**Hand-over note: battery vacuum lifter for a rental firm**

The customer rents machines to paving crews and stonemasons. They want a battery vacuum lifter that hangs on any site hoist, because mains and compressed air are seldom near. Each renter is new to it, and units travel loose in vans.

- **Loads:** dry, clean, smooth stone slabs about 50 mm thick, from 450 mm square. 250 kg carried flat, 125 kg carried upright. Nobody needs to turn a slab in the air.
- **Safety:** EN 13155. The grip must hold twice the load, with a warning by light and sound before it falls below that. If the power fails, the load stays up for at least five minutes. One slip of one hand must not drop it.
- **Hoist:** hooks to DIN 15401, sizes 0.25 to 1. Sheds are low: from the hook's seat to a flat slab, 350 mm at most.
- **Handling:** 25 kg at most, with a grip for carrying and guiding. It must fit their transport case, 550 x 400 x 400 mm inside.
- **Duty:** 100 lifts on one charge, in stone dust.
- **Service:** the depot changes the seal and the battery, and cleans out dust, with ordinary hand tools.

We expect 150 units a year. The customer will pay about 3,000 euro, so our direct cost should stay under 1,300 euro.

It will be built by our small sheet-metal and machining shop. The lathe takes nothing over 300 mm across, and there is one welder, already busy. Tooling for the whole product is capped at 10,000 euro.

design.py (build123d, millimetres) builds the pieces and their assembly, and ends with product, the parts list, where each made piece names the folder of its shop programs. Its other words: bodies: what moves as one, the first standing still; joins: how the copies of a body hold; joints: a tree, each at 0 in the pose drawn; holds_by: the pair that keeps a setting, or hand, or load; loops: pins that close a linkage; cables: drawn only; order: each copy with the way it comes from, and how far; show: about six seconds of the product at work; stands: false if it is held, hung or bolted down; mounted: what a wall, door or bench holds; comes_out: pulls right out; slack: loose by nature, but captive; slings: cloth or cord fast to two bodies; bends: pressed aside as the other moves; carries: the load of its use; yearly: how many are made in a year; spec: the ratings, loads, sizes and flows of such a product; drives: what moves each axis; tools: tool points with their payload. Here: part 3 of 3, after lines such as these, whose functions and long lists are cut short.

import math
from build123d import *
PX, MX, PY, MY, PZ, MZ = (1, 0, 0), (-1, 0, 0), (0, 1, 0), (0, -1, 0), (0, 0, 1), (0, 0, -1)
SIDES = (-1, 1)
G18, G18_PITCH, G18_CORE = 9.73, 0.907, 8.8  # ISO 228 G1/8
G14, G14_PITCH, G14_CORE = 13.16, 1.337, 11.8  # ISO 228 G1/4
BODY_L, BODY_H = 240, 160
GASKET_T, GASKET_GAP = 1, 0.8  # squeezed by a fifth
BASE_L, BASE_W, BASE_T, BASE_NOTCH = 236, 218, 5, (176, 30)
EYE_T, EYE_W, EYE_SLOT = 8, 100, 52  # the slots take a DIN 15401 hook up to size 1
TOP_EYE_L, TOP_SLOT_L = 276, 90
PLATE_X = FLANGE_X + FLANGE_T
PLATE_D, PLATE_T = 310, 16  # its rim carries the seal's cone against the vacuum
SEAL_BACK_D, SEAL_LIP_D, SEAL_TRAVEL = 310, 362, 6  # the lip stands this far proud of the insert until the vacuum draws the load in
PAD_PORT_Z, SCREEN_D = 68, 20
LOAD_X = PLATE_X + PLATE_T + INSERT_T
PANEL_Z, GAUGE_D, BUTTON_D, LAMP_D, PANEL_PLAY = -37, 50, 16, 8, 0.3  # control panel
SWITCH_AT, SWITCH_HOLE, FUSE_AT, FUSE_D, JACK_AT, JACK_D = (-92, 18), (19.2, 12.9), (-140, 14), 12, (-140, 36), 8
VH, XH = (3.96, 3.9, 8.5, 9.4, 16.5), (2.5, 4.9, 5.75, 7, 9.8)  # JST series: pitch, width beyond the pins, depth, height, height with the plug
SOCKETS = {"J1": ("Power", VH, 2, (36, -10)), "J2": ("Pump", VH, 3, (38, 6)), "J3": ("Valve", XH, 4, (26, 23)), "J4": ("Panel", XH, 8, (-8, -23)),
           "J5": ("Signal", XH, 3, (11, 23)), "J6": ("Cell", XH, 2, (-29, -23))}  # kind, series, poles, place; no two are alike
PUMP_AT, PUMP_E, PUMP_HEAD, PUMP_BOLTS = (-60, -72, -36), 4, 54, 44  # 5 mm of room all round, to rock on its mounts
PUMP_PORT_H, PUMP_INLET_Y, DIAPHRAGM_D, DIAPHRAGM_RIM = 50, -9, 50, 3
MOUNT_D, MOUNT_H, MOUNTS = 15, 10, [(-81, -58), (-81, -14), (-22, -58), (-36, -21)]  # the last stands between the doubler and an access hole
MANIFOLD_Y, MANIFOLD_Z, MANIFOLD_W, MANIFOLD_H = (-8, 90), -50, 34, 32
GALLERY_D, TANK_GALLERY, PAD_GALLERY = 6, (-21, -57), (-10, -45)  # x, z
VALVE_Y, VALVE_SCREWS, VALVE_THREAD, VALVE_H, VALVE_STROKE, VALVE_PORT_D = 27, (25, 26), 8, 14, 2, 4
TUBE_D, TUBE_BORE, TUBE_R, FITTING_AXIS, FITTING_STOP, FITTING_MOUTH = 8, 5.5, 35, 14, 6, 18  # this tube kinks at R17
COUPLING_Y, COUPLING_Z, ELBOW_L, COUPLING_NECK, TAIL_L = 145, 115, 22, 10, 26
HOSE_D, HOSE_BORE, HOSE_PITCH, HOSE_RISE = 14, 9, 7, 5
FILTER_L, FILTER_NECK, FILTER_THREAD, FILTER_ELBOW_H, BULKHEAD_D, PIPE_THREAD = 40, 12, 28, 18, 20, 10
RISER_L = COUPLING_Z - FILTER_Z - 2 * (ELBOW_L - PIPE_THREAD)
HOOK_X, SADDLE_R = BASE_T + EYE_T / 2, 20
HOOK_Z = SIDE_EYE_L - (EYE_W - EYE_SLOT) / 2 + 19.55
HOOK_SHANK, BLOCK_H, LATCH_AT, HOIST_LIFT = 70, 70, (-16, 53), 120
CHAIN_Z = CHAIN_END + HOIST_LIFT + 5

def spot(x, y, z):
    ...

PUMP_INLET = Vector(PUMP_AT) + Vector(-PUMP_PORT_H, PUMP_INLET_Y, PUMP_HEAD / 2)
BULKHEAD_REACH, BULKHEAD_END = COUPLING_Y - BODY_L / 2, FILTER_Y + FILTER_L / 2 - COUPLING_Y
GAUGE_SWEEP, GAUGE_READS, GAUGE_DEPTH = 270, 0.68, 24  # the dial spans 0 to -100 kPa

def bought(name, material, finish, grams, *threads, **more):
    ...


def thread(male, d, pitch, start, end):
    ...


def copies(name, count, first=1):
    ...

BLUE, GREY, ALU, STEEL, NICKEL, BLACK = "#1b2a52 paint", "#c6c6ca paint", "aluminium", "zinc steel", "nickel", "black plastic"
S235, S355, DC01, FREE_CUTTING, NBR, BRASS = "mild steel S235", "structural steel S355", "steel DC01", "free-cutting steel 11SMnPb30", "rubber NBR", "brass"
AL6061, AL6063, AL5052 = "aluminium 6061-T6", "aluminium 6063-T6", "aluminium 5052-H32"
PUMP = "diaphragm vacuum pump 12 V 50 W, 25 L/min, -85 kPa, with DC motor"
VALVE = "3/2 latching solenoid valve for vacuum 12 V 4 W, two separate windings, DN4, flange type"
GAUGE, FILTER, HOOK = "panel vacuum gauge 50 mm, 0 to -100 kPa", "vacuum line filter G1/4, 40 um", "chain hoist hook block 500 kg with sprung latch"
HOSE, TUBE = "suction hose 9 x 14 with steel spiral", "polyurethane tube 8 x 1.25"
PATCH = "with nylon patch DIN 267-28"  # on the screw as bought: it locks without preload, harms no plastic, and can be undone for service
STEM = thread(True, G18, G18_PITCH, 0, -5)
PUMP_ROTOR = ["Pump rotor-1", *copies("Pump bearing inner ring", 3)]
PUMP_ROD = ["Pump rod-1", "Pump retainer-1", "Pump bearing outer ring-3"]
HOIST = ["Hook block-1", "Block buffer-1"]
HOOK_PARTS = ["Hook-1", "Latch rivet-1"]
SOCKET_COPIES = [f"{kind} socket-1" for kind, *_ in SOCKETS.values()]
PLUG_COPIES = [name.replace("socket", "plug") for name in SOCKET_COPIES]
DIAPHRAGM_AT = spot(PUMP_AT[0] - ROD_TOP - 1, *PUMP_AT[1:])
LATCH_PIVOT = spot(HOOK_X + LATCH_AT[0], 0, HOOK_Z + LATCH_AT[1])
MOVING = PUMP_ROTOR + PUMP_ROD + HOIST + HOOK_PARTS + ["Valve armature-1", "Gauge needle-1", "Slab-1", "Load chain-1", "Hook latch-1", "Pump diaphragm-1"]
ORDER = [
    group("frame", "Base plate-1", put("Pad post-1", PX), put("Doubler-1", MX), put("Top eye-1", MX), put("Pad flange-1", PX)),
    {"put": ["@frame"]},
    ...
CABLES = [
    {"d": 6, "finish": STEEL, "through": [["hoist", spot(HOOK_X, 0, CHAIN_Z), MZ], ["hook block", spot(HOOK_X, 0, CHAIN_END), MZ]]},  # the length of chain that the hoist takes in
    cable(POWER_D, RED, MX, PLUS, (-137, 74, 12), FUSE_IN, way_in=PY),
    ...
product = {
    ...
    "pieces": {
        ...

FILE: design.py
        "Pump head": bought(PUMP, "aluminium A380", ALU, 115, thread(False, G18, G18_PITCH, (PUMP_HEAD / 2, PUMP_INLET_Y, PUMP_PORT_H), (PUMP_HEAD / 2 - 8, PUMP_INLET_Y, PUMP_PORT_H)),
                            thread(False, G18, G18_PITCH, (0, PUMP_HEAD / 2, PUMP_PORT_H), (0, PUMP_HEAD / 2 - 8, PUMP_PORT_H))),
        "Pump head screw": bought(PUMP, "steel", STEEL, 2.4, thread(True, 4, 0.7, 0, -16)),
        "Silencer": bought("exhaust silencer G1/8, porous polyethylene", "HDPE", "white plastic", 3, STEM),
        "Rubber mount": bought("rubber-metal mount 15 x 10, M4 stud and M4 insert", "steel", "black rubber", 6, thread(True, 4, 0.7, 0, -BASE_T), thread(False, 4, 0.7, MOUNT_H, MOUNT_H - 6)),  # rubber between two steel ends
        "Valve body": bought(VALVE, BRASS, BRASS, 135),
        "Valve armature": bought(VALVE, "stainless steel 430", "stainless steel", 14),
        "Valve coil": bought(VALVE, "PA6", BLACK, 65),
        "Vacuum switch": bought("adjustable vacuum switch G1/8, -20 to -90 kPa, 5 A", BRASS, NICKEL, 85, thread(True, G18, G18_PITCH, 0, -6)),
        "Check valve": bought("spring check valve G1/8 to 8 mm push-in, opens at 2 kPa", BRASS, NICKEL, 22, STEM),
        "Tube elbow": bought("push-in swivel elbow G1/8 to 8 mm", BRASS, NICKEL, 20, STEM),
        "Gauge elbow": bought("push-in swivel elbow G1/8 to 4 mm", BRASS, NICKEL, 18, STEM),
        "Gallery plug": bought("screw plug DIN 906 G1/8", BRASS, NICKEL, 3, STEM),
        "Tube tee": bought("push-in swivel run tee G1/8 to 8 mm", BRASS, NICKEL, 27, STEM),
        "Tube union": bought("push-in straight fitting G1/8 to 8 mm", BRASS, NICKEL, 13, STEM),
        **{name: bought(TUBE, "TPU", "#2f7fd0 plastic", grams, flexible=True, tube=TUBE_D)
           for name, grams in (("Pump tube", 3.5), ("Rear link tube", 1.5), ("Front link tube", 3.5), ("Feed tube", 4), ("Pad tube", 2.5))},
        "Bulkhead elbow": bought("bulkhead elbow G1/4, female to male, with M20 x 1.5 stem", BRASS, NICKEL, 90, thread(True, BULKHEAD_D, 1.5, -BULKHEAD_REACH, BULKHEAD_END),
                                 thread(False, G14, G14_PITCH, BULKHEAD_END, BULKHEAD_END + PIPE_THREAD), thread(True, G14, G14_PITCH, (8, 0, 0), (8 + PIPE_THREAD, 0, 0))),
        "Bulkhead nut": bought("lock nut M20 x 1.5", BRASS, NICKEL, 6, thread(False, BULKHEAD_D, 1.5, 0, 4)),
        "Filter body": bought(FILTER, AL6061, ALU, 75, *[thread(True, G14, G14_PITCH, (s * FILTER_L / 2, 0, 0), (s * (FILTER_L / 2 + 9), 0, 0)) for s in SIDES],
                              thread(True, FILTER_THREAD, 1.5, FILTER_NECK, FILTER_NECK + 8)),
        "Filter element": bought(FILTER, "HDPE", "white plastic", 3),
        "Filter gasket": bought(FILTER, NBR, "black rubber", 0.3),
        "Filter bowl": bought(FILTER, "PA6", "clear", 14, thread(False, FILTER_THREAD, 1.5, FILTER_NECK + GASKET_GAP, FILTER_NECK + 9)),  # unscrews for cleaning
        "Filter elbow": bought("push-in swivel elbow, female G1/4 to 8 mm", BRASS, NICKEL, 28, thread(False, G14, G14_PITCH, 0, PIPE_THREAD)),
        "Riser elbow": bought("elbow G1/4, two female threads", BRASS, NICKEL, 45, thread(False, G14, G14_PITCH, (ELBOW_L, 0, 0), (ELBOW_L - PIPE_THREAD - 1, 0, 0)),
                              thread(False, G14, G14_PITCH, -ELBOW_L, PIPE_THREAD + 1 - ELBOW_L)),
        "Riser pipe": bought("long double nipple G1/4, 110 mm", BRASS, NICKEL, 80, thread(True, G14, G14_PITCH, 0, PIPE_THREAD + 2), thread(True, G14, G14_PITCH, RISER_L, RISER_L - PIPE_THREAD - 2)),
        "Coupling seal": bought("sealing ring G1/4", NBR, "black rubber", 0.3),
        "Hose coupling": bought("swivel hose tail 9 mm, male G1/4", BRASS, NICKEL, 33, thread(True, G14, G14_PITCH, 0, -10)),
        "Pad hose": bought(HOSE, "TPU", "clear", 26, flexible=True, tube=HOSE_D),
        "Hose spiral": bought(HOSE, "spring steel", "steel", 4, flexible=True),
        "Hose clip": bought("ear hose clip 14 mm", "stainless steel 304", "stainless steel", 3),
        "Pad elbow": bought("swivel elbow G1/4 with 9 mm hose tail", BRASS, NICKEL, 48, thread(True, G14, G14_PITCH, 0, -10)),
        "Battery": bought("sealed lead-acid battery 12 V 7 Ah", "ABS", "#26282b plastic", 2500),
        "Tab receptacle": bought("insulated tab receptacle 4.8 mm", "PA6", "#2f5fd0 plastic", 1),
        **{f"{kind} {half}": bought(f"JST {'VH 10 A' if series == VH else 'XH 3 A'} {half}, {poles} poles", "PA6", "white plastic", round(poles * (0.3 if series == VH else 0.1), 1))
           for kind, series, poles, _ in SOCKETS.values() for half in ("socket", "plug")},
        "Cell holder": bought("holder with clip for a 9 V battery", "ABS", BLACK, 9),
        "Alarm cell": bought("alkaline battery 9 V 6LR61", "steel", "#b8862e paint", 46),
        "Gauge case": bought(GAUGE, "ABS", "white plastic", 80, thread(True, GAUGE_D, 1.5, 0, -12)),
        "Gauge needle": bought(GAUGE, AL5052, "black paint", 0.3),
        "Gauge window": bought(GAUGE, "PC", "clear", 3),
        "Gauge ring": bought("panel ring nut M50 x 1.5", "PA6", BLACK, 4, thread(False, GAUGE_D, 1.5, 0, 6)),
        "Cable clip": bought("self-adhesive cable clip 6 mm", "PA6", "white plastic", 0.6),
        "Release button": bought("guarded push button 16 mm, 24 V 2 A", "PA6", "#c0281e plastic", 12, thread(True, BUTTON_D, 1, 0, -14)),
        "Suction button": bought("guarded push button 16 mm, 24 V 2 A", "PA6", "#1e9a48 plastic", 12, thread(True, BUTTON_D, 1, 0, -14)),
        "Button nut": bought("panel nut M16 x 1", BRASS, NICKEL, 3, thread(False, BUTTON_D, 1, 0, 3)),
        "Green lamp": bought("LED indicator lamp 8 mm, green, 12 V 0.2 W", "PC", "#1e9a48 plastic", 4, thread(True, LAMP_D, 0.75, 0, -12)),
        "Red lamp": bought("LED indicator lamp 8 mm, red, 12 V 0.2 W", "PC", "#c0281e plastic", 4, thread(True, LAMP_D, 0.75, 0, -12)),
        "Lamp nut": bought("panel nut M8 x 0.75", BRASS, NICKEL, 1.3, thread(False, LAMP_D, 0.75, 0, 3)),
        "Battery meter": bought("snap-in battery meter 12 V 0.1 W", "ABS", BLACK, 18),
        "Main switch": bought("snap-in rocker switch 12 V 16 A", "PA6", BLACK, 5),
        "Fuse holder": bought("panel fuse holder with fuse 5 x 20, 6.3 A slow", "PA6", BLACK, 9, thread(True, FUSE_D, 1, 0, -10)),
        "Fuse nut": bought("panel nut M12 x 1", "PA6", BLACK, 1, thread(False, FUSE_D, 1, 0, 3)),
        "Charge socket": bought("insulated panel jack 5.5 x 2.1, 12 V 5 A", "PA6", BLACK, 2, thread(True, JACK_D, 0.75, 0, -8)),
        "Socket nut": bought("panel nut M8 x 0.75", BRASS, NICKEL, 1.3, thread(False, JACK_D, 0.75, 0, 3)),
        "Hook": bought(HOOK, "alloy steel 42CrMo4", "#0a66b0 paint", 560),
        "Hook block": bought(HOOK, "aluminium A380", "#b4b6b8 paint", 380),
        "Block buffer": bought(HOOK, "TPU", "#2a78c8 plastic", 12),
        "Load chain": bought("hoist load chain 5 x 15", "steel", STEEL, 20),
        "Hook latch": bought(HOOK, "steel", STEEL, 10),
        **{name: {"bought": size, "finish": STEEL} for name, size in {
            "Eye bolt": "ISO4017 M8x25", "Eye washer": "ISO7089 M8", "Eye nut": "ISO7040 M8", "Pad washer": "ISO7089 M8", "Tank washer": "ISO7089 M5",
            "Handle washer": "ISO7089 M5", "Clinch nut": "CLINCH M4", "Latch rivet": "RIVET 4x11", "Standoff": "STANDOFF M3x10"}.items()},
        **{name: {"bought": f"{size} {PATCH}", "finish": STEEL} for name, size in {
            "Pad bolt": "ISO4017 M8x16", "Cap screw": "ISO4762 M5x16", "Tank screw": "ISO4762 M5x16", "Handle screw": "ISO4762 M5x20",
            "Cover screw": "ISO7380 M4x10", "Pillar screw": "ISO10642 M4x12", "Wall screw": "ISO4762 M4x6",
            "Valve screw": "ISO4762 M3x20", "Mount screw": "ISO4762 M4x10", "Pump screw": "ISO4762 M4x16", "Clamp screw": "ISO4762 M4x12", "Stay screw": "ISO4762 M4x10", "Guard screw": "ISO4762 M4x10",
            "Board screw": "ISO7380 M3x6", "Holder screw": "ISO7380 M3x5"}.items()},
        "Valve O-ring": {"bought": "ORING 5x1.5"},
        "Manifold screw": {"bought": f"ISO4762 M4x12 {PATCH}", "finish": "blackened steel"},
    },
    "bodies": {
        "hoist": ["Load chain-1"],
        "hook block": HOIST,
        "hook": HOOK_PARTS,
        "latch": ["Hook latch-1"],
        "lifter": [name for name in dict.fromkeys(n for step in ORDER for s in step.get("steps", [step]) for n in s["put"]) if name[0] != "@" and name not in MOVING],
        "load": ["Slab-1"],
        "pump rotor": PUMP_ROTOR,
        "pump rod": PUMP_ROD,
        "diaphragm": ["Pump diaphragm-1"],
        "valve armature": ["Valve armature-1"],
        "gauge needle": ["Gauge needle-1"],
    },
    # G threads without a sealing ring take thread sealant.
    "joins": [
        ["Pad post-1", "Base plate-1", "weld"], ["Doubler-1", "Base plate-1", "weld"], ["Doubler-1", "Pad post-1", "weld"],  # MAG fillets all round, in this order
        ["Top eye-1", "Base plate-1", "weld"], ["Top eye-1", "Doubler-1", "weld"],
        ["Pad flange-1", "Pad post-1", "weld"],  # round the spigot on the pad's side, where the torch is free: 24 MPa in its throat with 125 kg upright
        ["Lip seal-1", "Suction plate-1", "snap"], ["Tension band-1", "Lip seal-1", "clamp"],
        ["Fluted insert-1", "Suction plate-1", "glue"], ["Inlet screen-1", "Suction plate-1", "glue"],
        *[[name, "Handle tube-1", "press"] for name in copies("Handle bracket", 2)],
        *[[f"Handle plug-{k}", f"Handle bracket-{k}", "press"] for k in (1, 2)],
        *[[name, "End wall-1", "press"] for name in copies("Clinch nut", 2)],
        *[[name, "Battery clamp-1", "press"] for name in copies("Standoff", 4)],
        *[[name, "Battery-1", "press"] for name in copies("Tab receptacle", 2)],
        *[[name, "Control board-1", "solder"] for name in SOCKET_COPIES], *[[*pair, "press"] for pair in zip(PLUG_COPIES, SOCKET_COPIES)],
        ["Battery pad-1", "Doubler-1", "glue"], ["Battery pad-2", "Battery clamp-1", "glue"],
        ["Alarm cell-1", "Cell holder-1", "clamp"],  # by the holder's sprung clip, which is not drawn
        ["Main switch-1", "End wall-1", "snap"], ["Battery meter-1", "Cover-1", "snap"], ["Cable clip-1", "Cover-1", "glue"],
        *[[f"{name} tube-1", end, "press"] for name, ends in (("Pump", ("Tube elbow-4", "Check valve-1")), ("Rear link", ("Tube tee-1", "Tube elbow-3")),
                                                              ("Front link", ("Tube union-1", "Tube tee-1")), ("Feed", ("Tube elbow-1", "Tube union-2")),
                                                              ("Pad", ("Tube elbow-2", "Filter elbow-1"))) for end in ends],  # held by the fittings' collets
        ["Pad hose-1", "Hose coupling-1", "press"], ["Pad hose-1", "Pad elbow-1", "press"], *[[name, "Pad hose-1", "crimp"] for name in copies("Hose clip", 2)],  # barbed tails
        ["Block buffer-1", "Hook block-1", "press"], ["Gauge window-1", "Gauge case-1", "press"],
    ],

    "joints": [
        {"name": "lift", "type": "cord", "on": "hoist", "moves": "hook block", "at": spot(HOOK_X, 0, CHAIN_Z), "axis": MZ, "range": [-HOIST_LIFT, 0]},  # the hoist drives this and goes on for metres
        {"name": "swivel", "type": "hinge", "on": "hook block", "moves": "hook", "at": spot(HOOK_X, 0, HOOK_Z + HOOK_SHANK), "axis": PZ},
        {"name": "latch", "type": "hinge", "on": "hook", "moves": "latch", "at": LATCH_PIVOT, "axis": MY, "range": [0, 30], "holds_by": "hand"},  # a spring in the bought hook shuts it
        {"name": "swing", "type": "hinge", "on": "hook", "moves": "lifter", "at": spot(HOOK_X, 0, HOOK_Z), "axis": PY, "range": [-20, 20], "slack": True, "holds_by": "load"},  # 13 degrees with 125 kg, -9 empty; it can also rock sideways
        {"name": "seal", "type": "slide", "on": "lifter", "moves": "load", "at": spot(LOAD_X, 0, 0), "axis": PX, "range": [0, SEAL_TRAVEL], "holds_by": "load",
         "comes_out": True},  # no guide: the load clings by vacuum and friction, and comes right off when the pad is vented
        {"name": "pump", "type": "hinge", "on": "lifter", "moves": "pump rotor", "at": spot(*PUMP_AT), "axis": PY},
        {"name": "pump rod", "type": "hinge", "on": "pump rotor", "moves": "pump rod", "at": spot(PUMP_AT[0] + PUMP_E, *PUMP_AT[1:]), "axis": PY},
        {"name": "stroke", "type": "slide", "on": "lifter", "moves": "diaphragm", "at": DIAPHRAGM_AT, "axis": MX, "range": [0, 2 * PUMP_E]},
        {"name": "valve", "type": "slide", "on": "lifter", "moves": "valve armature", "at": spot(-MANIFOLD_H - 20, VALVE_Y, TANK_GALLERY[1]), "axis": PX, "range": [0, VALVE_STROKE]},
        {"name": "gauge", "type": "hinge", "on": "lifter", "moves": "gauge needle", "at": spot(-BODY_H, 0, PANEL_Z), "axis": PX,
         "range": [(GAUGE_READS - 1) * GAUGE_SWEEP, GAUGE_READS * GAUGE_SWEEP], "holds_by": "load"},
    ],
    "loops": [{"between": ["pump rod", "diaphragm"], "at": DIAPHRAGM_AT, "axis": PY}],
    "slings": [["Pump diaphragm-1", "lifter", "pump rod"]],  # clamped at its rim and in its middle, it flexes between them
    "bends": [["Lip seal-1", "Slab-1"]],
    "drives": [
        {"joint": "pump", "by": ["Pump motor-1", "Pump rotor-1"], "rated": 0.13, "peak": 0.5, "speed": 18600, "brake": False},
        {"joint": "valve", "by": ["Valve coil-1", "Valve armature-1"], "rated": 6, "peak": 10, "speed": 100, "brake": False},  # a magnet latches it at each end
    ],
    "tools": [{"on": "Suction plate-1", "at": spot(LOAD_X, 0, 0), "payload_kg": 250}],  # flat, by the top eye; 125 kg upright
    # Rails: battery 12 V 7 Ah, through the 6.3 A fuse and the main switch to J1 (4.7 A at most); the charging socket lies behind the fuse.
    #   Alarm rail: 12 V, or the 9 V cell on J6 when that fails, 60 mA. Logic 5 V, 20 mA, from U1.
    #   Q7 switches the cell in only from suction to release, and for 15 minutes at most without the battery; a lifter that is put away draws nothing from it.
    #   The controller measures the cell at each suction command, and refuses the lift under 7.5 V.
    # Pump motor, 4.2 A: Q1 and J2. Valve coil, two separate windings of 0.35 A on J3: suction by Q2; release by both release buttons in its plus and Q3 in its minus.
    #   Neither Q3, the controller nor one chafed lead can vent the pad alone; the controller reads the line behind each button, and so finds one that sticks.
    # Vacuum switches, tank and pad: J5. Meter, lamps (Q4, Q5) and buttons: J4. Buzzer: Q6. Red lamp and buzzer are on unless the controller holds them off.
    #   The pump stops at -73 kPa and starts at -68. The warning comes at -65, where the seal, which acts over 328 across, holds 5.49 kN.
    #   That is 2.2 times 250 kg flat, and 2.06 times 125 kg upright, hanging 13 degrees over with a friction of 0.5 (dry, clean loads). EN 13155 asks 2.
    # The main switch is the stop: it cuts pump and valve, and the latched valve and the check valve keep the load; with a load on, the alarm then sounds from the cell.
    "cables": CABLES,
    "order": ORDER,
    "show": [
        {"move": {"pump": 1440, "gauge": -15}, "seconds": 1.2, "steady": True},
        {"move": {"lift": -HOIST_LIFT}, "seconds": 1},
        {"move": {"swivel": 180, "swing": 4}, "seconds": 1.2},
        {"move": {"swivel": 360, "swing": 0}, "seconds": 1.2},
        {"move": {"lift": 0}, "seconds": 1},
        {"move": {"valve": VALVE_STROKE, "gauge": GAUGE_READS * GAUGE_SWEEP, "seal": SEAL_TRAVEL}, "seconds": 0.8},
    ],
    "stands": False,
    "mounted": ["Load chain-1"],
    "carries": [{"on": ["Suction plate-1"], "newtons": 1225}],  # 125 kg upright
    "spec": {
        "grams": 21000,
        "volts": 12, "watts": 55,
        "mates": [["Suction plate-1", "G1/4"]],
        "loads": [{"on": "Top eye-1", "newtons": 2650, "way": MX, "at": spot(EYE_W / 2 - EYE_SLOT / 2 - TOP_EYE_L, 0, 0)},  # 250 kg flat, and its own weight
                  {"on": "Handle tube-1", "newtons": 200}],
        "flows": [{"of": "air", "bar": 0.8, "in": spot(PLATE_X + PLATE_T - 1, 0, PAD_PORT_Z), "out": spot(*(PUMP_INLET - Vector(0, 0, 12))),
                   "open": {"valve": 0}, "shut": {"valve": VALVE_STROKE}, "bore": 3}],  # the pressure is below that of the air outside
    },
}
